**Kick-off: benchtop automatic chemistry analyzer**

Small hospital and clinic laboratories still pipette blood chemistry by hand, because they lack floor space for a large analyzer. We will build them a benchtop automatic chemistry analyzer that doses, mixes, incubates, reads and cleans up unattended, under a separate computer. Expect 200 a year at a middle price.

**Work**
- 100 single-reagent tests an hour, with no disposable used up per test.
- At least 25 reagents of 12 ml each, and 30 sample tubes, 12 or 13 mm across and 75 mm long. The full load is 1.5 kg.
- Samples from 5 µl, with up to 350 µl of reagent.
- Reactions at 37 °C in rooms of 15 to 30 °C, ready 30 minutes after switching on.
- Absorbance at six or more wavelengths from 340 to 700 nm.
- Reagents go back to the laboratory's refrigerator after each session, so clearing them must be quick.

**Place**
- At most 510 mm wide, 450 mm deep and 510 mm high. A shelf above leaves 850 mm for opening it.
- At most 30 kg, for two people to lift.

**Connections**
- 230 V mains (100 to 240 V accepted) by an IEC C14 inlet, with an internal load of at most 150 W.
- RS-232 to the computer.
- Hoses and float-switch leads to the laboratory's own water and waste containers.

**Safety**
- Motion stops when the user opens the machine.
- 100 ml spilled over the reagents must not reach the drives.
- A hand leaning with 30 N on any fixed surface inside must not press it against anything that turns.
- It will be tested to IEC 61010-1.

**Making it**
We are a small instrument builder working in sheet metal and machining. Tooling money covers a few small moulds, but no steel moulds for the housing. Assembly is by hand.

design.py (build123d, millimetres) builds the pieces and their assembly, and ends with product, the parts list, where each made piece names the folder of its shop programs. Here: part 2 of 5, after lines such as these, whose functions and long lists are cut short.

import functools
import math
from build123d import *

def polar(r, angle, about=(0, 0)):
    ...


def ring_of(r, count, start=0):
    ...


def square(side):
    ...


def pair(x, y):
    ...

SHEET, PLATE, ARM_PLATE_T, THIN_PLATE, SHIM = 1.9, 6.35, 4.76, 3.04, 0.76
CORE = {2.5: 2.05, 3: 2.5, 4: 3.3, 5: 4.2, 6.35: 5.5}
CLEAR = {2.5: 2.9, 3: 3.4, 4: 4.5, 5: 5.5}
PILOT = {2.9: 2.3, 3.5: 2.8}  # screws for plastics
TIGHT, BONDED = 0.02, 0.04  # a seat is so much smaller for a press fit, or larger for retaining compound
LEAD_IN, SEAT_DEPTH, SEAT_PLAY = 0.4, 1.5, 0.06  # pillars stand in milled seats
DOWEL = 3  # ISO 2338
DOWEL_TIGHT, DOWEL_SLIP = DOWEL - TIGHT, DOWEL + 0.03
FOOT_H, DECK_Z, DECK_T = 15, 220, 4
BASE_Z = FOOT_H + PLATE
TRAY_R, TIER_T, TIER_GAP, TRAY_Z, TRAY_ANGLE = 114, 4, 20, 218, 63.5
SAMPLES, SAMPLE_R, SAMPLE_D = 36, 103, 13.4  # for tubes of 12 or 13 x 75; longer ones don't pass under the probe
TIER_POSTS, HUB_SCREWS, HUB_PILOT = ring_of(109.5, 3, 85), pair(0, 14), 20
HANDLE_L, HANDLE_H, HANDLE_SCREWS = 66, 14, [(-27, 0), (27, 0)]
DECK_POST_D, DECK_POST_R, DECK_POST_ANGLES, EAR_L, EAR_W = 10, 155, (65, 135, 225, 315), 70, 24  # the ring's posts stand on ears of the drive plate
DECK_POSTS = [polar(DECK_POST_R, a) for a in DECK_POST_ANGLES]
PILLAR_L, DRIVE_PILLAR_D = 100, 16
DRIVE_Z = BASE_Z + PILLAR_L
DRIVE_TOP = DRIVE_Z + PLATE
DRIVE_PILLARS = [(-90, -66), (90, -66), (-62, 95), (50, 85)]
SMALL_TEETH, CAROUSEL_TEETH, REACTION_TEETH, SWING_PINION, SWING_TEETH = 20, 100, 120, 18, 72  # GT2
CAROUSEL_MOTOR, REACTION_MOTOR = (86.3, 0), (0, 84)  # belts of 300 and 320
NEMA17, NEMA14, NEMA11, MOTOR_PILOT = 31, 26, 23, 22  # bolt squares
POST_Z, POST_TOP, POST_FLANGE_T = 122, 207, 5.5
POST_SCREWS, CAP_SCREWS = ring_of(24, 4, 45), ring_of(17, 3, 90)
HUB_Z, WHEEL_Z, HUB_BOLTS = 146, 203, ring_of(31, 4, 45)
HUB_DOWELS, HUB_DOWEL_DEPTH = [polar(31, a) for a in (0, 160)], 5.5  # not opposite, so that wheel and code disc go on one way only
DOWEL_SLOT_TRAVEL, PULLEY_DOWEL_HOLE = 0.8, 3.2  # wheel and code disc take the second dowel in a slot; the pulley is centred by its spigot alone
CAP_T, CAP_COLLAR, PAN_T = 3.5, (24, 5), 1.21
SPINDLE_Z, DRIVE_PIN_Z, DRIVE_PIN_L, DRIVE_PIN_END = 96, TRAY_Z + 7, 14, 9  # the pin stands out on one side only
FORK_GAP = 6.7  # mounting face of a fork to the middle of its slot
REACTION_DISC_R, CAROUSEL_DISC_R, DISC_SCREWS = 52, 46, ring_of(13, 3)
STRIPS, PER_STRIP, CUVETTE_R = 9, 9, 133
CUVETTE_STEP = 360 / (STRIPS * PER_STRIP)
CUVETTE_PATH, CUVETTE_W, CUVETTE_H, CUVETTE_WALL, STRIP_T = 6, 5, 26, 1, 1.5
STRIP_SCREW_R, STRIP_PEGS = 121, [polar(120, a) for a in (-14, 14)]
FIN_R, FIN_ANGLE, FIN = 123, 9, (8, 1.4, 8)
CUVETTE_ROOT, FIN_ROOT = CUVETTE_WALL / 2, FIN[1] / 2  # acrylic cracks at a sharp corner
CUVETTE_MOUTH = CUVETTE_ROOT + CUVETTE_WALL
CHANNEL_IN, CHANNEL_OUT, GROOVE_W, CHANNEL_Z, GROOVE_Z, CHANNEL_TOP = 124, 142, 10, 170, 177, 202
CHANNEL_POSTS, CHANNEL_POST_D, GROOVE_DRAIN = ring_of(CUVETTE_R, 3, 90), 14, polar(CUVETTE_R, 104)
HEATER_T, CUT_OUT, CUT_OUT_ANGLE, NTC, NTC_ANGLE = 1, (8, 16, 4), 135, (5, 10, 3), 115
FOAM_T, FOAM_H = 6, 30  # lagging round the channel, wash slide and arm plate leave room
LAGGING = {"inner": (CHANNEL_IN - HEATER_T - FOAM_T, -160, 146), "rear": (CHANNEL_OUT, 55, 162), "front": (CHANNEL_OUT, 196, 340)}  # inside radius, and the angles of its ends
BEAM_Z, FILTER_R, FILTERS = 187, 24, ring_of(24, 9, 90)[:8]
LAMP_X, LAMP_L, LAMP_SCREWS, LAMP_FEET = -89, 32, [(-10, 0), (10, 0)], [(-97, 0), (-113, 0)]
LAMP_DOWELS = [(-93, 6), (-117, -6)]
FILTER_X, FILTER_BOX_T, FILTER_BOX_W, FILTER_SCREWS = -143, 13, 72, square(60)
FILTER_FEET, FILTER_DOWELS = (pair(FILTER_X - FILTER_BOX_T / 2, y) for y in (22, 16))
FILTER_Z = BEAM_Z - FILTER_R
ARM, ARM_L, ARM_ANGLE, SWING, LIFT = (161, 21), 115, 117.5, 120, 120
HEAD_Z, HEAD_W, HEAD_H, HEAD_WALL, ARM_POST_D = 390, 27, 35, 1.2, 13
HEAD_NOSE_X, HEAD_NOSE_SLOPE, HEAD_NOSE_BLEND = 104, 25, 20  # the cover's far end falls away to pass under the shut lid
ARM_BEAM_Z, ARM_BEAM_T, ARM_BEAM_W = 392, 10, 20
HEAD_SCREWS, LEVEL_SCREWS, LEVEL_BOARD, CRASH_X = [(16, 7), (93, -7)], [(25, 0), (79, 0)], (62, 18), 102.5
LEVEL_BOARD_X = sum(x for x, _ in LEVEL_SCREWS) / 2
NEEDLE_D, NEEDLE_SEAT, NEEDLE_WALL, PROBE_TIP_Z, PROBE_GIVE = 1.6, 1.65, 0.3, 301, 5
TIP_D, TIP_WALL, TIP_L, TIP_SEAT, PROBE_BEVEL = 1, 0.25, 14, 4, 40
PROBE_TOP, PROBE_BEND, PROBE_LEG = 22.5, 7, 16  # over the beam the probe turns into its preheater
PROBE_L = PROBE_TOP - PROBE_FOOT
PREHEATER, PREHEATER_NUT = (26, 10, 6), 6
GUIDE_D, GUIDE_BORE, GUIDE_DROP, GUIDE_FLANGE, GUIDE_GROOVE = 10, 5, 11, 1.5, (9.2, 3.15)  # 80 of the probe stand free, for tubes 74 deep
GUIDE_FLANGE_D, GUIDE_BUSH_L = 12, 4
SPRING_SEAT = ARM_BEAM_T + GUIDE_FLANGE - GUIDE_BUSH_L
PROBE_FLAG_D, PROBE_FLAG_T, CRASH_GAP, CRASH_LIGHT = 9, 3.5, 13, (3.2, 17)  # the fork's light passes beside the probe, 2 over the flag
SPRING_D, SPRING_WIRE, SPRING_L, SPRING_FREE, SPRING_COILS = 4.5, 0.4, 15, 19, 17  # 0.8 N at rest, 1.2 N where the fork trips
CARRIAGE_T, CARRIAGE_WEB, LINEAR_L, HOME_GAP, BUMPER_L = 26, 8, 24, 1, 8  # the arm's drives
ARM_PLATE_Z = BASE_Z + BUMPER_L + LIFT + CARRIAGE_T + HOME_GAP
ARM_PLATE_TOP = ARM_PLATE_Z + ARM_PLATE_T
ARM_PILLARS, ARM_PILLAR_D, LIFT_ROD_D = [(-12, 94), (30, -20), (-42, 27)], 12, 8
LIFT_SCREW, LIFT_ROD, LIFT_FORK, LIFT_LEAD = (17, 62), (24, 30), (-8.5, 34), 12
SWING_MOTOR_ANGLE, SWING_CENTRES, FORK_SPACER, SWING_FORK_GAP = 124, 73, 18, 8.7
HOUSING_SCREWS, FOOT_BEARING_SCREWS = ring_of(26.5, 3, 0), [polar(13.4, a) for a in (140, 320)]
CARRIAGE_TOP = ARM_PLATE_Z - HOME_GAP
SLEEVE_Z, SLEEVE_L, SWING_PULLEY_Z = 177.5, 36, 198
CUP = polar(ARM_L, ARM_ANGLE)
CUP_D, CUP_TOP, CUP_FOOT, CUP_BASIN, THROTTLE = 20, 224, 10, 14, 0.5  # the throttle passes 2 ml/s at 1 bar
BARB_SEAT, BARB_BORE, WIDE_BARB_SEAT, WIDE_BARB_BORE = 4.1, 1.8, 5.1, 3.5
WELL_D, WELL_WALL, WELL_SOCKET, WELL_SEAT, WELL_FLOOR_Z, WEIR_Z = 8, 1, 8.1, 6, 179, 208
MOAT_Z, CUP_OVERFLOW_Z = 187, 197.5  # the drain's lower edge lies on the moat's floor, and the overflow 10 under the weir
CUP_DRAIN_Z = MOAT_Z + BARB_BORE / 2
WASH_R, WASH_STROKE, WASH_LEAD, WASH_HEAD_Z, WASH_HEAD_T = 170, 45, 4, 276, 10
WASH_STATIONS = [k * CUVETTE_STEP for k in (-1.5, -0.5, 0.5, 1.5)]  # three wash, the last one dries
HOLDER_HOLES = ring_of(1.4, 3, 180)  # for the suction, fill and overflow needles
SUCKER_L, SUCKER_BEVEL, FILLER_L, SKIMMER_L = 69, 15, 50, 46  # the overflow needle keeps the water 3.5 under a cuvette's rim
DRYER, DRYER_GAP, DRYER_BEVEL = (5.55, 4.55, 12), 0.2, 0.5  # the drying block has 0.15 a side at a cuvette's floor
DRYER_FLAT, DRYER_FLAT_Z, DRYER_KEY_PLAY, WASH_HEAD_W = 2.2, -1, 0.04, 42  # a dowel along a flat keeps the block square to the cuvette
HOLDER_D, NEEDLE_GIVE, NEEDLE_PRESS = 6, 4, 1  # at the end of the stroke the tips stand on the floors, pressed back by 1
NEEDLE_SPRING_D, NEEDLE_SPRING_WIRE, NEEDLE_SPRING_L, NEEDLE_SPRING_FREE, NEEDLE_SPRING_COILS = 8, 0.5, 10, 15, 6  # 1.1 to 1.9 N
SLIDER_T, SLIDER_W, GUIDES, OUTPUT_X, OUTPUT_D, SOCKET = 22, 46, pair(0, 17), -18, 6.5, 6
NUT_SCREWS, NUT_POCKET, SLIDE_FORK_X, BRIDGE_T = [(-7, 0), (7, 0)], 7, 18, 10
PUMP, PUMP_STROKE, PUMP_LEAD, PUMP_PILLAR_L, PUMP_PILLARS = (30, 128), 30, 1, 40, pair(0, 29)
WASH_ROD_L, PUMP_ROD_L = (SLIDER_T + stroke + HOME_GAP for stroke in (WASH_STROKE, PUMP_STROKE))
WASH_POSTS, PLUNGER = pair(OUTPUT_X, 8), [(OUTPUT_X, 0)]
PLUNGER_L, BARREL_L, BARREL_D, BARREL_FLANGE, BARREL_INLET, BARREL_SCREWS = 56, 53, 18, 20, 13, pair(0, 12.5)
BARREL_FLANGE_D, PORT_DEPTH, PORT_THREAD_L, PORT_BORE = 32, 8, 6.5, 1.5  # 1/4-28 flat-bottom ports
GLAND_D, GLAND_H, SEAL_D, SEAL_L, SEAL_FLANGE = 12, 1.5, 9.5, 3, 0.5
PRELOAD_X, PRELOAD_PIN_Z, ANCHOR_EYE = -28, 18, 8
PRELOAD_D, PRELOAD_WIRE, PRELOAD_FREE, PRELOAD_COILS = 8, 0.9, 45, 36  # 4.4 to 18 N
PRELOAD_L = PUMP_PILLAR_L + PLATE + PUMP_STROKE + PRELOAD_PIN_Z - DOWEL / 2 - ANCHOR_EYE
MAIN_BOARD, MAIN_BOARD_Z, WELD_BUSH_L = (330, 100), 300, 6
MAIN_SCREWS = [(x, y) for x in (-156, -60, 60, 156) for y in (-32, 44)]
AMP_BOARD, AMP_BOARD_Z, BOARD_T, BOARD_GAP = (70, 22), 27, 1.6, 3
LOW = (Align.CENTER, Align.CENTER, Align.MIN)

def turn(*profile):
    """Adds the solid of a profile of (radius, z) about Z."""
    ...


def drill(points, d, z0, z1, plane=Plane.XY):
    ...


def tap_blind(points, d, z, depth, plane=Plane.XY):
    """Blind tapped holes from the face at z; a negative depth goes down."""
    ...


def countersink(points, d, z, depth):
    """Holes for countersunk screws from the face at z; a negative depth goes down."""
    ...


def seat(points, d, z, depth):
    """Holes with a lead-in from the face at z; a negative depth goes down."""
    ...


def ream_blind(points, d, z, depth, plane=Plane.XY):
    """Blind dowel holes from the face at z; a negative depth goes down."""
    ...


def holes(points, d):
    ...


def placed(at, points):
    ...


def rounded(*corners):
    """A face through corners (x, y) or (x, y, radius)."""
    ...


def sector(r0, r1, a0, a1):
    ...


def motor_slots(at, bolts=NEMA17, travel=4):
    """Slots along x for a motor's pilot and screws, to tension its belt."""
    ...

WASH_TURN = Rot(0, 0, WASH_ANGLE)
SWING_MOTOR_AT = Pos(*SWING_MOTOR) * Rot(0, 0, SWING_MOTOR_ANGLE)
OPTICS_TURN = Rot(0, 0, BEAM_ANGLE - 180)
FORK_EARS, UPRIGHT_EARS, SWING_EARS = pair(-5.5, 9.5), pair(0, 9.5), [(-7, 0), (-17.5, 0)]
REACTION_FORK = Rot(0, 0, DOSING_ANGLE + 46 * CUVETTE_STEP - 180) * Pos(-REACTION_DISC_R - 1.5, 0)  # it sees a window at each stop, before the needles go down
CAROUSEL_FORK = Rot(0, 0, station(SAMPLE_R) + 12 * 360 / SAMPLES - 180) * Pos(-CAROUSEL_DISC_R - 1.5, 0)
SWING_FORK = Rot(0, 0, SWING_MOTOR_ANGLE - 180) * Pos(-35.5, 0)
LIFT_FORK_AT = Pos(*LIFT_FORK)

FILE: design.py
def make_tier_post():
    return pillar(5, TIER_GAP, 2.5, 7)


HUB_SLOT, HUB_FUNNEL = (HUB_PILOT / 2 + 2, DOWEL + 0.05, 9.5), 6.2


def make_tray_hub():
    """Slips over the spindle, one way only: a funnel leads the drive pin into its one slot; set down askew, the tray stands 8.5 high"""
    with BuildPart() as p:
        r, top = HUB_PILOT / 2, 2 * TIER_T + TIER_GAP
        turn((6.6, 0), (r - 0.4, 0), (r, 0.4), (r, TIER_T), (18, TIER_T), (18, top - TIER_T), (r, top - TIER_T), (r, top), (r - 0.8, top + 0.8), (0, top + 0.8), (0, 24), (6, 24), (6, 0.6))
        drill(HUB_SCREWS, 3, 0, top)
        reach, width, depth = HUB_SLOT
        with BuildSketch():
            RectangleRounded(reach, width, 1.25, align=(Align.MIN, Align.CENTER))
        extrude(amount=depth, mode=Mode.SUBTRACT)
        with BuildSketch(Plane.YZ):
            Polygon((-HUB_FUNNEL, 0), (HUB_FUNNEL, 0), (0, HUB_FUNNEL), align=None)
        extrude(amount=r, mode=Mode.SUBTRACT)
        with Locations((r, 0)):
            Cone(HUB_FUNNEL, 0, HUB_FUNNEL, align=LOW, mode=Mode.SUBTRACT)
    return p.part


def make_handle():
    with BuildPart() as p:
        with BuildSketch(Plane.XZ):
            a, b = HANDLE_L / 2, HANDLE_L / 2 - 12
            with BuildLine():
                Polyline((-a + 6, HANDLE_H - 4), (-a, 2), (-a, 0), (-b, 0), (-b + 3, HANDLE_H - 6))
                ThreePointArc((-b + 3, HANDLE_H - 6), (0, HANDLE_H - 4), (b - 3, HANDLE_H - 6))
                Polyline((b - 3, HANDLE_H - 6), (b, 0), (a, 0), (a, 2), (a - 6, HANDLE_H - 4))
                ThreePointArc((a - 6, HANDLE_H - 4), (0, HANDLE_H), (-a + 6, HANDLE_H - 4))
            make_face()
            fillet(vertices().filter_by(lambda v: v.Y > 1), 4)
        extrude(amount=4.5, both=True)
        fillet(p.faces().filter_by(Plane.XZ).edges().filter_by(lambda e: e.center().Z > 0.1), 1.2)
        drill(HANDLE_SCREWS, PILOT[2.9], 0, 7)
    return p.part


# ---------------------------------------------------------------- Drives of the carousel and the reaction ring


def pillar(d, length, thread, depth=13):
    with BuildPart() as p:
        r = d / 2
        turn((0, 0), (r - 0.4, 0), (r, 0.4), (r, length - 0.4), (r - 0.4, length), (0, length))
        tap_blind([(0, 0)], thread, 0, depth)
        tap_blind([(0, 0)], thread, length, -depth)
    return p.part


def make_drive_pillar():
    return pillar(DRIVE_PILLAR_D, PILLAR_L + 2 * SEAT_DEPTH, 5)


def make_drive_plate():
    """Carries the bearing post, the heated channel, the wash slide and the deck's posts."""
    slide = WASH_TURN * Pos(WASH_R, 0)
    with BuildPart() as p:
        with BuildSketch():
            add(rounded((-164, -42, 8), (-125, -80, 8), (125, -80, 8), (193, -32, 8), (193, 26, 8), (120, 26, 12), (20, 145, 12), (-20, 145, 12), (-164, 42, 8)))
            for a in DECK_POST_ANGLES:
                with Locations(polar(DECK_POST_R - EAR_L / 2, a)):
                    SlotCenterToCenter(EAR_L, EAR_W, rotation=a)
            holes([(0, 0)], 36.2)
            motor_slots(Pos(*CAROUSEL_MOTOR))
            motor_slots(Pos(*REACTION_MOTOR) * Rot(0, 0, 90))
            holes(placed(slide, [(0, 0)]), MOTOR_PILOT + 0.2)
        extrude(amount=PLATE)
        drill(DRIVE_PILLARS, CLEAR[5], 0, PLATE)
        seat(DRIVE_PILLARS, DRIVE_PILLAR_D + SEAT_PLAY, 0, SEAT_DEPTH)
        drill(POST_SCREWS + DECK_POSTS + placed(OPTICS_TURN, LAMP_FEET + FILTER_FEET), CLEAR[4], 0, PLATE)
        drill(placed(OPTICS_TURN, LAMP_DOWELS + FILTER_DOWELS), DOWEL_TIGHT, 0, PLATE)
        drill(placed(OPTICS_TURN, CHANNEL_POSTS), 4, 0, PLATE)
        drill(placed(REACTION_FORK, FORK_EARS) + placed(CAROUSEL_FORK, FORK_EARS), 3, 0, PLATE)
        countersink(placed(slide, square(NEMA14)), 3, PLATE, -PLATE)
        countersink(placed(slide, GUIDES), 4, 0, PLATE)
    return p.part


def make_bearing_post():
    """Fixed: two 6001 inside it carry the spindle, two 6808 outside it the reaction hub."""
    with BuildPart() as p:
        foot, seat, top = DRIVE_TOP - POST_Z, HUB_Z + 2 - POST_Z, POST_TOP - POST_Z
        collar, r = foot + POST_FLANGE_T, 14 - TIGHT / 2
        turn((14.4, 0), (17.5, 0), (18, 0.5), (18, foot), (27.5, foot), (27.5, collar), (21.5, collar), (21.5, seat), (20 - BONDED / 4, seat), (20 - BONDED / 4, top - 0.5), (19.5, top), (14.4, top), (r, top - 0.4), (r, top - 8), (12, top - 8), (12, 8), (r, 8), (r, 0.4))
        drill(POST_SCREWS, 4, foot, collar)
        tap_blind(CAP_SCREWS, 3, top, -8)
    return p.part


SPINDLE_FLAT = (5.4, 10)  # from the axis, and long


def make_spindle():
    with BuildPart() as p:
        collar, tray, top = POST_TOP - SPINDLE_Z, TRAY_Z - SPINDLE_Z, TRAY_Z + 22 - SPINDLE_Z
        turn((0, 0), (5.5, 0), (6 - BONDED / 4, 0.5), (6 - BONDED / 4, collar), (8, collar), (8, tray), (5.96, tray), (5.96, top - 1.5), (5, top), (0, top))
        drill([(0, DRIVE_PIN_Z - SPINDLE_Z)], 3, -9, 9, Plane.YZ)
        with Locations((SPINDLE_FLAT[0], 0, 0)):  # flat for the pulley's set screw
            Box(2, 12, SPINDLE_FLAT[1], align=(Align.MIN, Align.CENTER, Align.MIN), mode=Mode.SUBTRACT)
    return p.part


def make_reaction_hub():
    with BuildPart() as p:
        h, r = WHEEL_Z - HUB_Z, 26 - TIGHT / 2
        turn((26.4, 0), (34.5, 0), (35, 0.5), (35, h), (28, h), (28, h + 1.6), (27.6, h + 2), (26.4, h + 2), (r, h + 1.6), (r, h - 7), (24.5, h - 7), (24.5, 9), (r, 9), (r, 0.4))
        tap_blind(HUB_BOLTS, 3, 0, 10)
        tap_blind(HUB_BOLTS, 3, h, -8)
        ream_blind(HUB_DOWELS, DOWEL_TIGHT, 0, HUB_DOWEL_DEPTH)
        ream_blind(HUB_DOWELS, DOWEL_TIGHT, h, -HUB_DOWEL_DEPTH)
    return p.part


def make_bearing_cap():
    """Holds the hub's upper bearing down; the drip pan lies on it, centred by its collar."""
    with BuildPart() as p:
        skirt, r, top = WHEEL_Z - POST_TOP, CAP_COLLAR[0] / 2 - 0.04, CAP_T + CAP_COLLAR[1]
        turn((10, 0), (20.1, 0), (20.1, skirt), (21.5, skirt), (21.5, CAP_T), (r, CAP_T), (r, top - 0.5), (r - 0.5, top), (10, top))
        countersink(CAP_SCREWS, 3, CAP_T, -CAP_T)
    return p.part


PAN_HOLE, PAN_KNEE, PAN_BEND, PAN_LIP, PAN_SLOPE = 28, 108.5, 3, 9.5, 30


def make_drip_pan():
    """Reaches past the tray and under the ring cover; it holds 140 ml, and lifts out to be washed."""
    with BuildPart() as p:
        with BuildSketch(Plane.XZ):
            with BuildLine():
                FilletPolyline((PAN_HOLE / 2, PAN_T / 2), (PAN_KNEE, PAN_T / 2), polar(PAN_LIP, PAN_SLOPE, (PAN_KNEE, PAN_T / 2)), radius=PAN_BEND + PAN_T / 2)
            trace(line_width=PAN_T)
        revolve(axis=Axis.Z)
    return p.part


def make_pan_collar():
    """Sealed into the drip pan: it keeps spills from the bearings."""
    with BuildPart() as p:
        bore, spigot, top = CAP_COLLAR[0] / 2, PAN_HOLE / 2 - 0.05, CAP_COLLAR[1]
        turn((bore + LEAD_IN, 0), (spigot, 0), (spigot, PAN_T), (18, PAN_T), (18, top - 2), (16, top), (bore, top), (bore, LEAD_IN))
    return p.part


def hole_and_slot(first, second):
    """For two dowels: the hole locates, and the slot, which points at it, sets the angle."""
    holes([first], DOWEL_SLIP)
    with Locations(second):
        SlotCenterToCenter(DOWEL_SLOT_TRAVEL, DOWEL_SLIP, rotation=math.degrees(math.atan2(second[1] - first[1], second[0] - first[0])), mode=Mode.SUBTRACT)


def code_disc(radius, bore, screws, windows, width, dowels=()):
    """One window for each position; the wide one is home."""
    with BuildPart() as p:
        with BuildSketch():
            Circle(radius)
            holes([(0, 0)], bore)
            holes(screws, CLEAR[3])
            if dowels:
                hole_and_slot(*dowels)
            with PolarLocations(radius - 4.5, windows):
                Rectangle(5, width, mode=Mode.SUBTRACT)
            with Locations((radius - 4.5, 0)):
                Rectangle(5, 2 * width, mode=Mode.SUBTRACT)
        extrude(amount=SHIM)
    return p.part


def make_carousel_disc():
    return code_disc(CAROUSEL_DISC_R, 16.2, DISC_SCREWS, SAMPLES, 1.5)


def make_reaction_disc():
    return code_disc(REACTION_DISC_R, 48, HUB_BOLTS, STRIPS * PER_STRIP, 0.8, HUB_DOWELS)


def make_cuvette_wheel():
    with BuildPart() as p:
        with BuildSketch():
            Circle(CUVETTE_R - 5.5)
            holes([(0, 0)], 56.2)
            holes(HUB_BOLTS, CLEAR[3])
            hole_and_slot(*HUB_DOWELS)
            holes(ring_of(76, 6), 58)  # the lamp is changed through these
            for k in range(STRIPS):
                holes(placed(Rot(0, 0, k * 360 / STRIPS), STRIP_PEGS), 3.2)
        extrude(amount=THIN_PLATE)
        drill(ring_of(STRIP_SCREW_R, STRIPS), 3, 0, THIN_PLATE)
    return p.part


CUVETTES = [Rot(0, 0, (k - PER_STRIP // 2) * CUVETTE_STEP) * Pos(CUVETTE_R, 0) for k in range(PER_STRIP)]


def cuvette(grow, z0, z1):
    """The inside of one cuvette, grown by a wall; it narrows toward its floor."""
    with BuildPart() as p:
        for z in (z0, z1):
            less = (STRIP_T - z) * math.tan(math.radians(0.6))
            with BuildSketch(Plane.XY.offset(z)):
                RectangleRounded(CUVETTE_PATH + 0.4 + 2 * (grow - less), CUVETTE_W + 0.4 + 2 * (grow - less), 0.5 + grow)
        loft(ruled=True)
        fillet(p.faces().sort_by(Axis.Z)[0].edges(), 0.3 + grow / 2)
    return p.part


def edges_round(part, z, places):
    """The edges in which what stands at these places meets the strip's face at z."""
    face = part.faces().filter_by(Plane.XY).filter_by_position(Axis.Z, z - 0.01, z + 0.01).sort_by(SortBy.AREA)[-1]
    return [e for at in places for e in face.inner_wires().sort_by_distance(at.position)[0].edges()]


def strip_solid():
    with BuildPart() as p:
        with BuildSketch():
            add(sector(113, CUVETTE_R + 5.5, 0.2 - 180 / STRIPS, 180 / STRIPS - 0.2))
            fillet(vertices(), 1)
            holes([(STRIP_SCREW_R, 0)], CLEAR[3])
        extrude(amount=STRIP_T)
        with Locations(*STRIP_PEGS):
            Cone(1.4, 1.5, 2.5, align=(Align.CENTER, Align.CENTER, Align.MAX))
        with Locations(*CUVETTES):
            add(cuvette(CUVETTE_WALL, -CUVETTE_H, 0))
        fillet(edges_round(p.part, 0, CUVETTES), CUVETTE_ROOT)
    return p.part


def grip_fin():
    with BuildPart() as p:
        with BuildSketch(Plane.XY.offset(STRIP_T)):
            with PolarLocations(FIN_R, 1, FIN_ANGLE):
                RectangleRounded(*FIN[:2], 0.5)
        extrude(amount=FIN[2], taper=1)
    return p.part


def make_cuvette_strip():
    """Nine cuvettes with a 6 mm light path, of a grade that passes 340 nm; it is lifted out by its fin."""
    with BuildPart() as p:
        add(strip_solid())
        add(grip_fin())
        with Locations(*CUVETTES):
            add(cuvette(0, CUVETTE_WALL - CUVETTE_H, STRIP_T), mode=Mode.SUBTRACT)
        fillet(edges_round(p.part, STRIP_T, [Pos(*polar(FIN_R, FIN_ANGLE))]), FIN_ROOT)
        fillet(edges_round(p.part, STRIP_T, CUVETTES), CUVETTE_MOUTH)
    return p.part


def make_heated_channel():
    """The groove's floor lies 3 under the cuvettes and 10 under the beam, and has a drain."""
    with BuildPart() as p:
        h, floor = CHANNEL_TOP - CHANNEL_Z, GROOVE_Z - CHANNEL_Z
        turn((CHANNEL_IN, 0), (CHANNEL_OUT, 0), (CHANNEL_OUT, h), (CUVETTE_R + GROOVE_W / 2, h), (CUVETTE_R + GROOVE_W / 2, floor), (CUVETTE_R - GROOVE_W / 2, floor), (CUVETTE_R - GROOVE_W / 2, h), (CHANNEL_IN, h))
        drill(CHANNEL_POSTS, CLEAR[4], 0, floor)
        drill(CHANNEL_POSTS, 7.5, 2, floor)
        drill([GROOVE_DRAIN], WIDE_BARB_SEAT, 0, floor)
        drill([(0, BEAM_Z - CHANNEL_Z)], 3.2, -CHANNEL_OUT - 1, 1 - CHANNEL_IN, Plane.YZ)
    return p.part


def make_channel_post():
    """Insulates the warm channel from the drive plate."""
    with BuildPart() as p:
        h, r = CHANNEL_Z - DRIVE_TOP, CHANNEL_POST_D / 2
        turn((2.25, 0), (r - 0.4, 0), (r, 0.4), (r, h - 0.4), (r - 0.4, h), (2.25, h))
    return p.part


def make_channel_mat():
    """Self-adhesive closed-cell foam under the channel: the floor of its lagging."""
    with BuildPart() as p:
        with BuildSketch():
            Circle(CHANNEL_OUT)
            holes([(0, 0)], 2 * CHANNEL_IN)
            for r, start, end in LAGGING.values():
                add(sector(min(r, CUVETTE_R), max(r + FOAM_T, CUVETTE_R), start, end))
            holes(placed(OPTICS_TURN, CHANNEL_POSTS), CHANNEL_POST_D + 1)
            holes(placed(OPTICS_TURN, [GROOVE_DRAIN]), 10)
            for (width, length, _), angle in ((CUT_OUT, CUT_OUT_ANGLE), (NTC, NTC_ANGLE)):
                with Locations(polar(CUVETTE_R, angle)):
                    RectangleRounded(width + 2, length + 2, 1, rotation=angle, mode=Mode.SUBTRACT)
        extrude(amount=FOAM_T)
    return p.part


def make_lamp_house():
    """Drawn about the beam: the lamp enters at z = 0, the lens sits at the far end."""
    foot = DRIVE_TOP - BEAM_Z
    with BuildPart() as p:
        with BuildSketch():
            add(rounded((-10, foot), (10, foot), (10, foot + 14, 4), (5, foot + 20, 6), (5, -22, 6), (14, -12, 4), (14, 11, 4), (-14, 11, 4), (-14, -12, 4), (-5, -22, 6), (-5, foot + 20, 6), (-10, foot + 14, 4)))
        extrude(amount=-LAMP_L)
        seat([(0, 0)], 12, 0, -22)
        drill([(0, 0)], 10.1, 0, 3 - LAMP_L)
        drill([(0, 0)], 7, 0, -LAMP_L)
        tap_blind(LAMP_SCREWS, 3, 0, -7)
        tap_blind([(0, x - LAMP_X) for x, _ in LAMP_FEET], 4, -foot, -8, Plane.XZ)
        ream_blind([(y, x - LAMP_X) for x, y in LAMP_DOWELS], DOWEL_SLIP, -foot, -4.5, Plane.XZ)
    return p.part


def make_filter_housing():
    """Drawn about the filter wheel's axis, z away from the cuvettes."""
    foot = DRIVE_TOP - FILTER_Z
    with BuildPart() as p:
        with BuildSketch():
            x = FILTER_BOX_W / 2
            add(rounded((-x, foot), (x, foot), (x, x, 4), (-x, x, 4)))
        extrude(amount=FILTER_BOX_T)
        drill([(0, 0)], 64, 3, FILTER_BOX_T)
        drill([(0, 0)], 7, 0, 3)
        drill([(0, FILTER_R)], 4.2, 0, 3)
        drill(FILTER_SCREWS, 3, 0, FILTER_BOX_T)
        tap_blind([(y, FILTER_BOX_T / 2) for _, y in FILTER_FEET], 4, -foot, -7, Plane.XZ)
        ream_blind([(y, FILTER_BOX_T / 2) for _, y in FILTER_DOWELS], DOWEL_SLIP, -foot, -4.5, Plane.XZ)
    return p.part


def make_filter_lid():
    with BuildPart() as p:
        with BuildSketch():
            RectangleRounded(FILTER_BOX_W, FILTER_BOX_W - 2, 4)
            holes([(0, 0)], MOTOR_PILOT + 0.2)
            holes([(0, FILTER_R)], 8.5)
        extrude(amount=THIN_PLATE)
        drill(FILTER_SCREWS, CLEAR[3], 0, THIN_PLATE)
        drill(square(NEMA11), CLEAR[2.5], 0, THIN_PLATE)
    return p.part


def make_filter_wheel():
    """Eight filters; the ninth place is a bare pinhole,"""
    with BuildPart() as p:
        turn((2.5, 0), (30.6, 0), (31, 0.4), (31, 4), (6, 4), (6, 8.6), (5.6, 9), (2.5, 9))
        drill(FILTERS, 6.5, 0, 4)
        seat(FILTERS, 8.1, 0, 3)
        drill(ring_of(FILTER_R, 9, 90)[8:], 1.5, 0, 4)
        drill([(0, 6.6)], 3, 0, 7, Plane.YZ)
    return p.part


# ---------------------------------------------------------------- Pipetting arm


def make_arm_pillar():
    return pillar(ARM_PILLAR_D, ARM_PLATE_Z - BASE_Z + 2 * SEAT_DEPTH, 4)


def make_lift_rod():
    return pillar(LIFT_ROD_D, ARM_PLATE_Z - BASE_Z + 2 * SEAT_DEPTH, 4)


def make_arm_plate():
    with BuildPart() as p:
        with BuildSketch():
            add(rounded((-22, -31, 8), (39, -31, 8), (39, 88, 6), (-4, 104, 6), (-50, 120, 12), (-72, 104, 12), (-70, 58, 6), (-46, 21, 6), (-31, 4, 6)))
            holes([(0, 0)], 39)
            holes([LIFT_SCREW], MOTOR_PILOT + 0.2)
            motor_slots(SWING_MOTOR_AT)
        extrude(amount=ARM_PLATE_T)
        drill([CUP], 12.1, 0, ARM_PLATE_T)
        drill(ARM_PILLARS + [LIFT_ROD], CLEAR[4], 0, ARM_PLATE_T)
        seat(ARM_PILLARS, ARM_PILLAR_D + SEAT_PLAY, 0, SEAT_DEPTH)
        seat([LIFT_ROD], LIFT_ROD_D + SEAT_PLAY, 0, SEAT_DEPTH)
        drill(placed(LIFT_FORK_AT, UPRIGHT_EARS) + placed(SWING_FORK, SWING_EARS), 3, 0, ARM_PLATE_T)
        countersink(HOUSING_SCREWS + placed(Pos(*LIFT_SCREW), square(NEMA17)), 3, 0, ARM_PLATE_T)
    return p.part


def make_swing_housing():
    """Shuts two 6806 in between its lip and the arm plate."""
    with BuildPart() as p:
        turn((21.4, 0), (30, 0), (30, 4.5), (23.5, 4.5), (23.5, 15.5), (23, 16), (19.5, 16), (19.5, 14), (21 + BONDED / 2, 14), (21 + BONDED / 2, 0.4))
        drill(HOUSING_SCREWS, 3, 0, 4.5)
    return p.part


SLEEVE_SCREW_Z = SWING_PULLEY_Z + 12.5


def make_swing_sleeve():
    """Turns with the pulley and holds the spline nut; one set screw passes through it into the nut's keyway."""
    with BuildPart() as p:
        seat, pulley, r = ARM_PLATE_TOP - SLEEVE_Z, SWING_PULLEY_Z - SLEEVE_Z, 15 + TIGHT / 4
        turn((12.3, 0), (14.6, 0), (r, 0.4), (r, seat - 1.6), (14.3, seat - 1.6), (14.3, seat), (r, seat), (r, seat + 14), (16.5, seat + 14), (16.5, pulley), (14.98, pulley), (14.98, SLEEVE_L - 0.4), (14.6, SLEEVE_L), (12.3, SLEEVE_L), (12 + BONDED / 2, SLEEVE_L - 0.3), (12 + BONDED / 2, 0.3))
        drill([(0, SLEEVE_SCREW_Z - SLEEVE_Z)], 3.2, 0, 16, Plane.YZ)
    return p.part

FLAG_SCREWS, FLAG_IN, FLAG_SPAN = [polar(19.8, a) for a in (-50, 50)], 17.5, 62  # the screws stay inside the roots of the pulley's teeth


def make_swing_flag():
    with BuildPart() as p:
        with BuildSketch():
            add(sector(FLAG_IN, 24.5, -FLAG_SPAN, FLAG_SPAN))
            with Locations((23, 0)):
                Rectangle(10.5, 6, align=(Align.MIN, Align.CENTER))
            holes(FLAG_SCREWS, CLEAR[2.5])
        extrude(amount=SHIM)
    return p.part


CARRIAGE_OUTLINE = [(-17, -15, 14), (17, -15, 14), (35, 22, 11), (35, 40, 8), (30, 74, 10), (3, 74, 10), (3, 22, 6), (-17, 16, 8)]
CARRIAGE_FLAG_T, CARRIAGE_FLAG_H = 1.8, 6
LIFT_NUT_SCREWS = [polar(8, a, LIFT_SCREW) for a in (0, 180)]


def make_lift_carriage():
    """Drawn with its top at z = 0: the post's foot bearing, the linear bearing, the nut and the home flag."""
    with BuildPart() as p:
        with BuildSketch():
            add(rounded(*CARRIAGE_OUTLINE))
        extrude(amount=-CARRIAGE_WEB)
        with BuildSketch(Plane.XY.offset(-CARRIAGE_WEB)):
            tip, y = LIFT_FORK[0] - 3, LIFT_FORK[1]
            add(rounded(*CARRIAGE_OUTLINE[:6], (3, y + 1.5, 3.5), (tip, y + 1.5), (tip, y - 1.5), (3, y - 1.5, 3.5), *CARRIAGE_OUTLINE[6:]))
        extrude(amount=CARRIAGE_FLAG_T)
        with Locations((tip, y, -CARRIAGE_WEB)):  # so deep that it shades the fork from home up to the stop
            Box(12.5, 3, CARRIAGE_FLAG_H, align=(Align.MIN, Align.CENTER, Align.MAX))
        with Locations((*LIFT_ROD, 0)):
            Cylinder(10.5, CARRIAGE_T, align=(Align.CENTER, Align.CENTER, Align.MAX))
        drill([(0, 0)], 18, 0, -2)
        seat([(0, 0)], 22 - TIGHT / 2, -CARRIAGE_WEB, 6)
        drill([LIFT_ROD], 10, 0, -CARRIAGE_T)
        seat([LIFT_ROD], 15 + BONDED, -CARRIAGE_T, LINEAR_L)
        seat([LIFT_SCREW], 10.3, -CARRIAGE_WEB, CARRIAGE_WEB)
        drill(LIFT_NUT_SCREWS + FOOT_BEARING_SCREWS, 3, 0, -CARRIAGE_WEB)
    return p.part


def make_deck_bush():
    """Cemented into the deck: a collar round the post that keeps spills out."""
    with BuildPart() as p:
        turn((7.25, -DECK_T), (8.55, -DECK_T), (8.95, 0.4 - DECK_T), (8.95, 0), (12, 0), (12, 1.5), (10, 3.5), (7.75, 3.5), (7.25, 3))
    return p.part


def make_arm_beam():
    with BuildPart() as p:
        with BuildSketch():
            with Locations((ARM_L / 2, 0)):
                SlotCenterToCenter(ARM_L, ARM_BEAM_W)
            with Locations((LEVEL_BOARD_X, 0)):
                SlotOverall(42, 13, mode=Mode.SUBTRACT)
        extrude(amount=ARM_BEAM_T)
        seat([(0, 0)], 11, 0, ARM_BEAM_T)
        drill([(0, ARM_BEAM_T / 2)], 4, 0, -ARM_BEAM_W, Plane.YZ)
        seat([(ARM_L, 0)], GUIDE_D, ARM_BEAM_T, -ARM_BEAM_T)
        drill([(0, ARM_BEAM_T / 2)], 3, ARM_L, ARM_L + ARM_BEAM_W, Plane.YZ)
        drill(HEAD_SCREWS, CLEAR[3], 0, ARM_BEAM_T)
        drill(LEVEL_SCREWS + [(CRASH_X, 0)], 3, 0, ARM_BEAM_T)
    return p.part


def head_body(wall=0):
    with BuildPart() as p:
        with BuildSketch(Plane.XY.offset(HEAD_Z - ARM_BEAM_Z - wall)):
            with Locations((ARM_L / 2, 0)):
                SlotCenterToCenter(ARM_L, HEAD_W - 2 * wall)
        extrude(amount=HEAD_H)
        nose = Plane(Pos(HEAD_NOSE_X, 0, HEAD_Z + HEAD_H - ARM_BEAM_Z) * Rot(0, HEAD_NOSE_SLOPE, 0))
        split(bisect_by=nose.offset(-wall), keep=Keep.BOTTOM)
        fillet(p.edges().filter_by(Axis.Y), HEAD_NOSE_BLEND - wall)
        roof = p.faces().filter_by(lambda face: face.normal_at().Z > 0.5)
        fillet(roof.edges().filter_by(Axis.Y, reverse=True), 11 - wall)
        if not wall:
            chamfer(p.faces().sort_by(Axis.Z)[0].edges(), 0.4)
    return p.part


def make_arm_cover():
    with BuildPart() as p:
        add(head_body())
        add(head_body(HEAD_WALL), mode=Mode.SUBTRACT)
        for x, y in HEAD_SCREWS:  # bosses for inserts
            with Locations((x, y + math.copysign(1, y), ARM_BEAM_T)):
                Box(8, 10, 8, align=LOW)
        drill(HEAD_SCREWS, 4, ARM_BEAM_T, ARM_BEAM_T + 8)
    return p.part


def make_probe_guide():
    """Insulates the probe and guides it at two places 18 apart: by its holder below, and by its own tube in the bush on top"""
    with BuildPart() as p:
        r, bore, top = GUIDE_D / 2 - 0.02, GUIDE_BORE / 2, ARM_BEAM_T + GUIDE_FLANGE
        waist, low, high = GUIDE_GROOVE[0] / 2, (ARM_BEAM_T - GUIDE_GROOVE[1]) / 2, (ARM_BEAM_T + GUIDE_GROOVE[1]) / 2
        turn((bore + 0.3, -GUIDE_DROP), (r - 0.5, -GUIDE_DROP), (r, 0.5 - GUIDE_DROP), (r, low), (waist, low), (waist, high), (r, high), (r, ARM_BEAM_T), (GUIDE_FLANGE_D / 2, ARM_BEAM_T), (GUIDE_FLANGE_D / 2, top),
             (NEEDLE_SEAT / 2, top), (NEEDLE_SEAT / 2, SPRING_SEAT), (bore, SPRING_SEAT), (bore, 0.3 - GUIDE_DROP))
    return p.part


def make_probe_holder():
    """A piston on the probe: it seats the spring, and its neck ends the probe's give"""
    with BuildPart() as p:
        r, land, top = GUIDE_BORE / 2 - 0.03, SPRING_SEAT - SPRING_L, SPRING_SEAT - PROBE_GIVE
        turn((NEEDLE_SEAT / 2, land - 3), (r - 0.3, land - 3), (r, land - 2.7), (r, land), (1.65, land), (1.65, top), (NEEDLE_SEAT / 2, top))
    return p.part


def make_probe_flag():
    """Rests on the guide; when the probe strikes, it rises into the crash fork's light"""
    return ring(NEEDLE_SEAT, PROBE_FLAG_D, PROBE_FLAG_T)


@functools.cache
def ring(bore, outside, length):
    with BuildPart() as p:
        turn((bore / 2, 0), (outside / 2, 0), (outside / 2, length), (bore / 2, length))
    return p.part


def needle(length, bevel=0, d=NEEDLE_D, wall=NEEDLE_WALL):
    with BuildPart() as p:
        turn((d / 2 - wall, 0), (d / 2, 0), (d / 2, length), (d / 2 - wall, length))
        if bevel:
            slope = math.tan(math.radians(bevel))
            split(bisect_by=Plane((0, 0, slope * d / 2 - 0.01), z_dir=(-slope, 0, 1)), keep=Keep.TOP)
    return p.part


def make_probe():
    with BuildPart() as p:
        with BuildLine():
            FilletPolyline((0, 0, 0), (0, 0, PROBE_L), (-PROBE_LEG, 0, PROBE_L), radius=PROBE_BEND)
        with BuildSketch():
            Circle(NEEDLE_D / 2)
            Circle(NEEDLE_D / 2 - NEEDLE_WALL, mode=Mode.SUBTRACT)
        sweep()
    return p.part


def make_probe_tip():
    """Laser-welded into the probe: its 0.5 bore sheds small doses, and its jet of 2.5 m/s mixes the cuvette"""
    return needle(TIP_L, PROBE_BEVEL, TIP_D, TIP_WALL)


def make_probe_spring():
    return ring(SPRING_D - 2 * SPRING_WIRE, SPRING_D, SPRING_L)


def make_wash_cup():
    """Stands on the arm plate: water rises in the well round the probe, falls over its rim into the moat, and is drawn off at the moat's floor;
    while the waste pump is busy or stopped, it leaves by the overflow"""
    with BuildPart() as p:
        r, clip, basin, socket, well = CUP_D / 2, -ARM_PLATE_T, CUP_BASIN / 2, WELL_SOCKET / 2, WELL_D / 2 - WELL_WALL
        top, moat, floor, drain, overflow = (z - ARM_PLATE_TOP for z in (CUP_TOP, MOAT_Z, WELL_FLOOR_Z, CUP_DRAIN_Z, CUP_OVERFLOW_Z))
        turn((BARB_SEAT / 2, -CUP_FOOT), (5.5, -CUP_FOOT), (6, 0.5 - CUP_FOOT), (6, clip - 1.3), (4.5, clip - 1.3), (4.5, clip), (6, clip), (6, 0), (r, 0), (r, top - 0.5), (r - 0.5, top),
             (basin + 1, top), (basin, top - 1), (basin, moat), (socket, moat), (socket, moat - WELL_SEAT), (well, moat - WELL_SEAT), (well, floor), (BARB_SEAT / 2, floor - 0.35))
        drill([(0, drain)], BARB_SEAT, 0, r + 1, Plane.YZ)
        drill([(0, overflow)], WIDE_BARB_SEAT, 0, r + 1, Plane.YZ)
    return p.part


WELL_L = WEIR_Z - MOAT_Z + WELL_SEAT


def make_wash_well():
    """Cemented into the cup; its rim is the weir"""
    return ring(WELL_D - 2 * WELL_WALL, WELL_D, WELL_L)


# ---------------------------------------------------------------- Screw slides, wash head and dosing pump


def slider(nose, outputs):
    """Adds a slider; nose is one side of its outline toward the outputs."""
    y, tip = SLIDER_W / 2, SLIDE_FORK_X + 3
    near, far = [*[(x, -w, r) for x, w, r in nose], (-7, -y, 6), (7, -y, 6), (13, -10, 4)], [(13, 10, 4), (7, y, 6), (-7, y, 6), *nose[::-1]]
    extrude(rounded(*near, *far), SLIDER_T)
    extrude(rounded(*near, (13, -1.2, 3), (tip, -1.2), (tip, 1.2), (13, 1.2, 3), *far), SLIDER_T - NUT_POCKET)  # home flag
    seat(GUIDES, 8.1, 0, SLIDER_T)
    seat([(0, 0)], 8.2, SLIDER_T - NUT_POCKET, NUT_POCKET - SLIDER_T)
    drill([(0, 0)], 20.6, SLIDER_T - NUT_POCKET, SLIDER_T)
    drill(NUT_SCREWS, 3, 0, SLIDER_T)
    seat(outputs, OUTPUT_D, SLIDER_T, -SOCKET)
    drill(outputs, CLEAR[3], 0, SLIDER_T)
    drill(outputs, 6.2, 0, 3.5)


def make_slider():
    """Carries the wash head on two posts, so that the head can't turn."""
    with BuildPart() as p:
        slider([(-24, 15, 5)], WASH_POSTS)
    return p.part


def make_pump_slider():
    """A spring hangs in its nose, outboard of the plunger: it keeps the nut on one flank and the guides on one side."""
    with BuildPart() as p:
        slider([(PRELOAD_X - 7, 9, 4), (-22, 9, 8)], PLUNGER)
        drill([(PRELOAD_X, 0)], PRELOAD_D + 1, 0, SLIDER_T)
        drill([(PRELOAD_X, PRELOAD_PIN_Z)], DOWEL_TIGHT, -10, 10, Plane.XZ)
    return p.part


def make_preload_spring():
    return ring(PRELOAD_D - 2 * PRELOAD_WIRE, PRELOAD_D, PRELOAD_L)


def bridge(outputs):
    """Adds the plate that joins a slide's two rods and guides its posts or plunger."""
    y = SLIDER_W / 2
    extrude(rounded((-25, -17, 3), (-8, -y, 6), (8, -y, 6), (23, -14, 4), (23, 14, 4), (8, y, 6), (-8, y, 6), (-25, 17, 3)), BRIDGE_T)
    drill(GUIDES, CLEAR[4], 0, BRIDGE_T)
    seat(outputs, OUTPUT_D + 0.1, 0, BRIDGE_T + GLAND_H)
    drill(placed(Pos(SLIDE_FORK_X, 0), UPRIGHT_EARS), 3, 0, BRIDGE_T)


def make_bridge():
    with BuildPart() as p:
        bridge(WASH_POSTS)
    return p.part


def make_pump_bridge():
    """Its boss centres the barrel and clamps the seal's flange."""
    with BuildPart() as p:
        with Locations((OUTPUT_X, 0, BRIDGE_T)):
            Cylinder(GLAND_D / 2 - 0.02, GLAND_H, align=LOW)
        bridge(PLUNGER)
        drill(placed(Pos(OUTPUT_X, 0), BARREL_SCREWS), 3, 0, BRIDGE_T)
    return p.part


def make_wash_rod():
    return pillar(8, WASH_ROD_L, 4)


def make_pump_rod():
    return pillar(8, PUMP_ROD_L, 4)


def make_pump_pillar():
    return pillar(12, PUMP_PILLAR_L, 4)


WASH_POST_L = WASH_HEAD_Z + SOCKET - (DRIVE_TOP + WASH_STROKE + SLIDER_T - SOCKET)


def make_wash_post():
    return pillar(OUTPUT_D - 0.04, WASH_POST_L, 3)


STATIONS = [polar(CUVETTE_R, a) for a in WASH_STATIONS]
SUCKERS, FILLERS, SKIMMERS = ([placed(Rot(0, 0, a) * Pos(CUVETTE_R, 0), [hole])[0] for a in WASH_STATIONS[:3]] for hole in HOLDER_HOLES)
SUCKERS.append(STATIONS[3])
DRYER_KEY = (STATIONS[3][0] + DRYER_FLAT + DRYER_KEY_PLAY + DOWEL / 2, WASH_HEAD_T / 2)


def make_wash_head():
    posts, y = placed(Pos(WASH_R, 0), WASH_POSTS), WASH_HEAD_W / 2
    with BuildPart() as p:
        with BuildSketch():
            add(rounded((126, -y, 3), (141, -y, 3), (158, -14, 5), (158, 14, 5), (141, y, 3), (126, y, 3)))
            holes(STATIONS, HOLDER_D)
        extrude(amount=WASH_HEAD_T)
        seat(posts, OUTPUT_D, 0, SOCKET)
        drill(posts, CLEAR[3], 0, WASH_HEAD_T)
        ream_blind([DRYER_KEY], DOWEL_TIGHT, -y, 10, Plane.XZ)
    return p.part


HOLDER_ENDS, HOLDER_GROOVE = (-NEEDLE_SPRING_L - 1.5, WASH_HEAD_T + 2.5), (5.7, 0.8)  # DIN 471


def holder(needles):
    """Slides in the wash head against its spring, so that its needle can stand on the cuvette's floor."""
    with BuildPart() as p:
        (foot, top), r, groove, clip = HOLDER_ENDS, HOLDER_D / 2 - 0.02, HOLDER_GROOVE[0] / 2, WASH_HEAD_T + HOLDER_GROOVE[1]
        turn((0, foot), (4.5, foot), (4.5, -NEEDLE_SPRING_L), (3.4, -NEEDLE_SPRING_L), (3.4, -NEEDLE_GIVE), (r, -NEEDLE_GIVE), (r, WASH_HEAD_T), (groove, WASH_HEAD_T), (groove, clip), (r, clip), (r, top - 0.5), (r - 0.5, top), (0, top))
        drill(needles, NEEDLE_SEAT, foot, top)
    return p.part


def make_needle_holder():
    return holder(HOLDER_HOLES)


def make_dryer_holder():
    """Its flat slides along a dowel in the wash head."""
    with BuildPart() as p:
        add(holder([(0, 0)]))
        with Locations((DRYER_FLAT, 0, DRYER_FLAT_Z)):
            Box(HOLDER_D, HOLDER_D, 2 * WASH_HEAD_T, align=(Align.MIN, Align.CENTER, Align.MIN), mode=Mode.SUBTRACT)
    return p.part


def make_needle_spring():
    return ring(NEEDLE_SPRING_D - 2 * NEEDLE_SPRING_WIRE, NEEDLE_SPRING_D, NEEDLE_SPRING_L)


def make_suction_needle():
    """Bevelled, so that it sucks while it stands on the floor."""
    return needle(SUCKER_L, SUCKER_BEVEL)


def make_fill_needle():
    return needle(FILLER_L)


def make_overflow_needle():
    return needle(SKIMMER_L)


def make_drying_tip():
    """A block that all but fills the cuvette: the air that its needle draws sweeps windows and corners at some 10 m/s."""
    with BuildPart() as p:
        with BuildSketch():
            RectangleRounded(*DRYER[:2], 0.7)
        extrude(amount=DRYER[2])
        chamfer(p.faces().sort_by(Axis.Z)[0].edges(), DRYER_BEVEL)
        drill([(0, 0)], NEEDLE_SEAT, 0, DRYER[2])
    return p.part


def make_pump_plate():
    with BuildPart() as p:
        with BuildSketch():
            RectangleRounded(44, 72, 6)
            holes([(0, 0)], MOTOR_PILOT + 0.2)
        extrude(amount=PLATE)
        drill(PUMP_PILLARS, CLEAR[4], 0, PLATE)
        countersink(square(NEMA14), 3, PLATE, -PLATE)
        countersink(GUIDES, 4, 0, PLATE)
    return p.part


def make_plunger():
    with BuildPart() as p:
        r = OUTPUT_D / 2 - 0.01
        turn((0, 0), (r - 0.3, 0), (r, 0.3), (r, PLUNGER_L - 1.5), (r - 0.5, PLUNGER_L), (0, PLUNGER_L))
        tap_blind([(0, 0)], 3, 0, 10)
    return p.part


def make_pump_barrel():
    """The seal is clamped in its mouth. The flush valve screws into its side and the probe's PTFE line into its top, so no soft hose lies in the metered volume."""
    with BuildPart() as p:
        r, foot, gland, room, port = BARREL_D / 2, BARREL_FLANGE_D / 2, GLAND_H + SEAL_FLANGE, BARREL_L - 12, BARREL_L - PORT_DEPTH
        turn((GLAND_D / 2 + LEAD_IN, 0), (foot, 0), (foot, BARREL_FLANGE), (r, BARREL_FLANGE), (r, BARREL_L - 0.5), (r - 0.5, BARREL_L), (3.175, BARREL_L), (3.175, BARREL_L - PORT_THREAD_L), (CORE[6.35] / 2, BARREL_L - PORT_THREAD_L),
             (CORE[6.35] / 2, port), (PORT_BORE / 2, port), (PORT_BORE / 2, room + 1.1), (3.8, room), (3.8, gland + SEAL_L), (SEAL_D / 2, gland + SEAL_L), (SEAL_D / 2, gland), (GLAND_D / 2, gland), (GLAND_D / 2, LEAD_IN))
        drill(BARREL_SCREWS, CLEAR[3], 0, BARREL_FLANGE)
        for d, depth in ((6.35, PORT_THREAD_L), (CORE[6.35], PORT_DEPTH), (PORT_BORE, foot)):
            drill([(0, BARREL_INLET)], d, foot - depth, foot, Plane.YZ)
    return p.part


# ---------------------------------------------------------------- Circuit boards


def board(size, screws):
    with BuildPart() as p:
        with BuildSketch():
            Rectangle(*size)
            holes(screws, 3.2)
        extrude(amount=BOARD_T)
    return p.part


AMP_SCREWS = [(x, y - AMP_BOARD_Z) for x, y in FILTER_SCREWS[:2]]
LEVEL_HOLES = [(x - LEVEL_BOARD_X, y) for x, y in LEVEL_SCREWS]


def make_main_board():
    return board(MAIN_BOARD, MAIN_SCREWS)


def make_photometer_board():
    return board(AMP_BOARD, AMP_SCREWS)


def make_level_board():
    return board(LEVEL_BOARD, LEVEL_HOLES)


# ---------------------------------------------------------------- Bought parts

HEADS = {"ISO4762": {2.5: (4.5, 2.5, 2), 3: (5.5, 3, 2.5), 4: (7, 4, 3), 5: (8.5, 5, 4)}, "ISO7380": {2.5: (4.7, 1.4, 1.5), 3: (5.7, 1.65, 2), 4: (7.6, 2.2, 2.5)},
         "ISO10642": {3: (6.72, 1.86, 2), 4: (8.96, 2.48, 2.5)}, "ISO4026": {3: (3, 0, 1.5), 4: (4, 0, 2)}, "TAPPING": {2.9: (5.5, 2.4, 1.8), 3.5: (6.6, 2.9, 2.2)}}


@functools.cache
def screw(name):
    standard, size = name.split()
    d, length = (float(v) for v in size.lstrip("M").split("x"))
    across, high, key = HEADS[standard][d]
    r, R = d / 2, across / 2
    tip = [(0, -length), (0.1 * d, -length), (r, 0.8 * d - length)] if standard == "TAPPING" else [(0, -length), (0.38 * d, -length), (r, 0.12 * d - length)]
    head = {"ISO4762": [(r, 0), (R, 0), (R, 0.9 * high), (R - 0.1 * high, high)], "ISO7380": [(r, 0), (R, 0), (R, 0.15 * high), (0.85 * R, 0.55 * high), (0.48 * R, high)],
            "ISO10642": [(r, -high), (R, 0)], "ISO4026": [(r, 0)], "TAPPING": [(r, 0), (R, 0), (R, 0.58 * high), (0.65 * R, high)]}[standard]
    with BuildPart() as p:
        turn(*tip, *head, (0, head[-1][1]))
        with BuildSketch(Plane.XY.offset(head[-1][1])):
            RegularPolygon(key / 2, 6, major_radius=False)
        extrude(amount=-0.4 * d, mode=Mode.SUBTRACT)
    return p.part


def revolved(*profile):
    with BuildPart() as p:
        turn(*profile)
    return p.part


def bearing(bore, outside, width):
    """Inner and outer ring."""
    step = (outside - bore) * 0.32
    return ring(bore, bore + step, width), ring(bore + step + 0.1, outside, width)


def nut(d, flats, height):
    with BuildPart() as p:
        with BuildSketch():
            RegularPolygon(flats / 2, 6, major_radius=False)
            holes([(0, 0)], d)
        extrude(amount=height)
    return p.part


def e_clip(groove, outside, thickness):
    with BuildPart() as p:
        with BuildSketch():
            Circle(outside / 2)
            holes([(0, 0)], groove)
            Rectangle(outside, 0.84 * groove, align=(Align.MIN, Align.CENTER), mode=Mode.SUBTRACT)
        extrude(amount=thickness)
    return p.part


def circlip(groove, outside, thickness):
    with BuildPart() as p:
        extrude(sector(groove / 2, outside / 2, 10, 350), thickness)
    return p.part


def make_lip_seal():
    """Flange on z = 0; the spring in its groove spreads both lips."""
    bore, r, top = OUTPUT_D / 2 - 0.02, SEAL_D / 2 + 0.01, SEAL_FLANGE + SEAL_L - 0.3
    return revolved((bore, 0), (GLAND_D / 2 - 0.1, 0), (GLAND_D / 2 - 0.1, SEAL_FLANGE), (r, SEAL_FLANGE), (r, top), (r - 0.4, top), (r - 0.4, 1.5), (bore + 0.4, 1.5), (bore + 0.4, top), (bore, top))


@functools.cache
def dowel(length):
    r = DOWEL / 2
    return revolved((0, 0), (r - 0.3, 0), (r, 0.3), (r, length - 0.3), (r - 0.3, length), (0, length))


def make_spring_anchor():
    with BuildPart() as p:
        turn((0, -6), (2, -6), (2, 0), (3.5, 0), (3.5, 3), (2.5, 3), (2.5, ANCHOR_EYE + 2.5), (0, ANCHOR_EYE + 2.5))
        drill([(0, ANCHOR_EYE)], 2, -3, 3, Plane.XZ)
    return p.part


def make_preheater():
    length, width, height = PREHEATER
    with BuildPart() as p:
        with BuildSketch():
            with Locations((0, (width - height) / 2)):
                SlotOverall(width, height, rotation=90)
        extrude(amount=length)
        with BuildSketch(Plane.XY.offset(-PREHEATER_NUT), Plane.XY.offset(length)):
            RegularPolygon(2.5, 6, major_radius=False, rotation=30)
        extrude(amount=PREHEATER_NUT)
        drill([(0, 0)], 1, 0, length)
        drill([(0, 0)], NEEDLE_D, 0, -PREHEATER_NUT)
        drill([(0, 0)], NEEDLE_D, length, length + PREHEATER_NUT)
    return p.part


MOTOR_GRIP = 4.5


def stepper(side, length, bolts, thread, shaft):
    """Face at z = 0, plug toward -x."""
    with BuildPart() as p:
        for z, h, corner in ((0, 8, 3), (-8, length - 16, 5.5), (8 - length, 8, 3)):
            with BuildSketch(Plane.XY.offset(z)):
                Rectangle(side, side)
                chamfer(vertices(), corner * side / 42)
            extrude(amount=-h)
        Cylinder(MOTOR_PILOT / 2, 2, align=LOW)
        with Locations((-side / 2, 0, -length)):
            Box(5, 14, 8, align=(Align.MAX, Align.CENTER, Align.MIN))
        drill(square(bolts), thread, 0, -MOTOR_GRIP)
        drill([(0, 0)], shaft + 0.1, 2, 4 - length)
        drill([(0, 0)], 16.1, -7.9, 7.9 - length)
    return p.part


def rotor(length, shaft, reach, flat=True):
    with BuildPart() as p:
        turn((0, 4.1 - length), (shaft / 2, 4.1 - length), (shaft / 2, 8 - length), (8, 8 - length), (8, -8), (shaft / 2, -8), (shaft / 2, reach - 0.4), (shaft / 2 - 0.4, reach), (0, reach))
        if flat:
            with Locations((shaft / 2 - 0.5, 0, 3)):
                Box(1, shaft, reach, align=(Align.MIN, Align.CENTER, Align.MIN), mode=Mode.SUBTRACT)
    return p.part


def lead_nut(d, body, flange_d, bolts, length):
    with BuildPart() as p:
        turn((d / 2, -length), (body / 2, -length), (body / 2, 0), (flange_d / 2, 0), (flange_d / 2, 3.5), (d / 2, 3.5))
        drill([(-bolts, 0), (bolts, 0)], CLEAR[3], 0, 3.5)
    return p.part


def tip_radius(teeth):
    return teeth / math.pi - 0.254  # GT2, 2 mm pitch


def toothed(teeth, z):
    """Adds the 7 mm wide toothed rim of a pulley from z up, with its two flanges."""
    with BuildSketch(Plane.XY.offset(z)) as rim:
        Circle(tip_radius(teeth))
        holes(ring_of(tip_radius(teeth) - 0.2, teeth), 1.1)
    extrude(rim.sketch, 7)
    with Locations((0, 0, z - 1), (0, 0, z + 7)):
        Cylinder(tip_radius(teeth) + 2, 1, align=LOW)


def pinion(teeth):
    """Hub from z = 0, teeth from 8 to 15."""
    with BuildPart() as p:
        Cylinder(7, 7, align=LOW)
        toothed(teeth, 8)
        drill([(0, 0)], 5, 0, 16)
        drill([(0, 3.5)], 3, 0, 8, Plane.YZ)
    return p.part


CAROUSEL_DISC_Z, REACTION_DISC_Z = DRIVE_Z - FORK_GAP - SHIM / 2, DRIVE_TOP + FORK_GAP - SHIM / 2
CAROUSEL_BELT_Z, REACTION_BELT_Z, SWING_BELT_Z = 105, 137, SWING_PULLEY_Z + 1
SWING_FLAG_Z = ARM_PLATE_TOP + FORK_SPACER + SWING_FORK_GAP - SHIM / 2


def make_carousel_pulley():
    with BuildPart() as p:
        turn((0, SPINDLE_Z), (12, SPINDLE_Z), (12, CAROUSEL_BELT_Z), (18, CAROUSEL_BELT_Z), (18, CAROUSEL_DISC_Z), (8, CAROUSEL_DISC_Z), (8, POST_Z), (0, POST_Z))
        toothed(CAROUSEL_TEETH, CAROUSEL_BELT_Z)
        drill([(0, 0)], 12, SPINDLE_Z, POST_Z)
        drill([(0, SPINDLE_Z + 4)], 4, 0, 13, Plane.YZ)
        drill(DISC_SCREWS, 3, CAROUSEL_DISC_Z, CAROUSEL_DISC_Z - 7)
    return p.part


def make_reaction_pulley():
    with BuildPart() as p:
        turn((0, REACTION_DISC_Z + SHIM), (35, REACTION_DISC_Z + SHIM), (35, HUB_Z), (25.96, HUB_Z), (25.96, HUB_Z + 2), (0, HUB_Z + 2))
        toothed(REACTION_TEETH, REACTION_BELT_Z)
        drill([(0, 0)], 48, DRIVE_TOP, HUB_Z + 2)
        drill(HUB_BOLTS, CLEAR[3], DRIVE_TOP, HUB_Z)
        drill(HUB_DOWELS, PULLEY_DOWEL_HOLE, DRIVE_TOP, HUB_Z)
    return p.part


def make_swing_pulley():
    with BuildPart() as p:
        turn((0, SWING_BELT_Z), (24, SWING_BELT_Z + 7), (24, SWING_FLAG_Z), (18.2, SWING_FLAG_Z), (18.2, SLEEVE_Z + SLEEVE_L), (0, SLEEVE_Z + SLEEVE_L))
        toothed(SWING_TEETH, SWING_BELT_Z)
        extrude(Pos(0, 0, SWING_FLAG_Z) * sector(FLAG_IN - 0.2, 24, SWING_MOTOR_ANGLE - FLAG_SPAN - 2, SWING_MOTOR_ANGLE + FLAG_SPAN + 2), 8, mode=Mode.SUBTRACT)
        drill([(0, 0)], 30, SWING_PULLEY_Z, DECK_Z)
        drill([(0, SLEEVE_SCREW_Z)], 3, 0, 19, Plane.YZ)
        drill(placed(Rot(0, 0, SWING_MOTOR_ANGLE), FLAG_SCREWS), 2.5, SWING_FLAG_Z, SWING_FLAG_Z - 6)
    return p.part


def belt(wheel, small, centres):
    """About the large wheel, with the small one on +x."""
    def loop(grow):
        R, r = tip_radius(wheel) + grow, tip_radius(small) + grow
        a = math.degrees(math.acos((R - r) / centres))
        with BuildSketch() as s:
            with BuildLine():
                big, little = CenterArc((0, 0), R, a, 360 - 2 * a), CenterArc((centres, 0), r, -a, 2 * a)
                Line(big @ 0, little @ 1)
                Line(big @ 1, little @ 0)
            make_face()
        return s.sketch

    with BuildPart() as p:
        extrude(loop(0.6) - loop(0), 6, dir=(0, 0, 1))
    return p.part


CARRIAGE_UNDER = CARRIAGE_TOP - CARRIAGE_WEB
POST_FOOT_Z = CARRIAGE_UNDER - 3


def make_arm_post():
    """Hollow ball spline shaft, ordered with both ends turned."""
    with BuildPart() as p:
        r, seat, top, foot = ARM_POST_D / 2, CARRIAGE_TOP - 2, ARM_BEAM_Z + ARM_BEAM_T, 5 + TIGHT / 4
        turn((2.75, POST_FOOT_Z), (5, POST_FOOT_Z), (5, CARRIAGE_UNDER - 1.1), (4.8, CARRIAGE_UNDER - 1.1), (4.8, CARRIAGE_UNDER), (foot, CARRIAGE_UNDER), (foot, seat), (r, seat), (r, ARM_BEAM_Z), (5.49, ARM_BEAM_Z), (5.49, top - 0.4), (5.1, top), (2.75, top))
        drill(pair(0, r + 0.6), 2.6, seat + 3, ARM_BEAM_Z)
        with Locations((-5, 0, ARM_BEAM_Z + 1)):
            Box(1, 8, ARM_BEAM_T, align=(Align.MAX, Align.CENTER, Align.MIN), mode=Mode.SUBTRACT)
    return p.part


def make_spline_nut():
    with BuildPart() as p:
        turn((6.54, 0), (12, 0), (12, SLEEVE_L), (6.54, SLEEVE_L))
        with Locations(*[(x, y, 3) for x, y in placed(Rot(0, 0, ARM_ANGLE), pair(0, ARM_POST_D / 2 + 0.6))]):
            Cylinder(1.26, SLEEVE_L - 6, align=LOW)
        with Locations((11, 0, SLEEVE_SCREW_Z - SLEEVE_Z)):
            Box(2, 3.05, 5, align=(Align.MIN, Align.CENTER, Align.CENTER), mode=Mode.SUBTRACT)
    return p.part


def make_flat_fork():
    """Its slot lies parallel to its mounting face and opens toward +x."""
    with BuildPart() as p:
        with Locations((-2, 0)):
            Box(22, 6.4, 2 * FORK_GAP, align=LOW)
        with Locations((0, 0, FORK_GAP)):
            Box(10, 7, 5, align=(Align.MIN, Align.CENTER, Align.CENTER), mode=Mode.SUBTRACT)
        with Locations((FORK_EARS[0][0], 0)):
            Box(7, 25, 3, align=LOW)
        drill(FORK_EARS, 3.2, 0, 3)
    return p.part
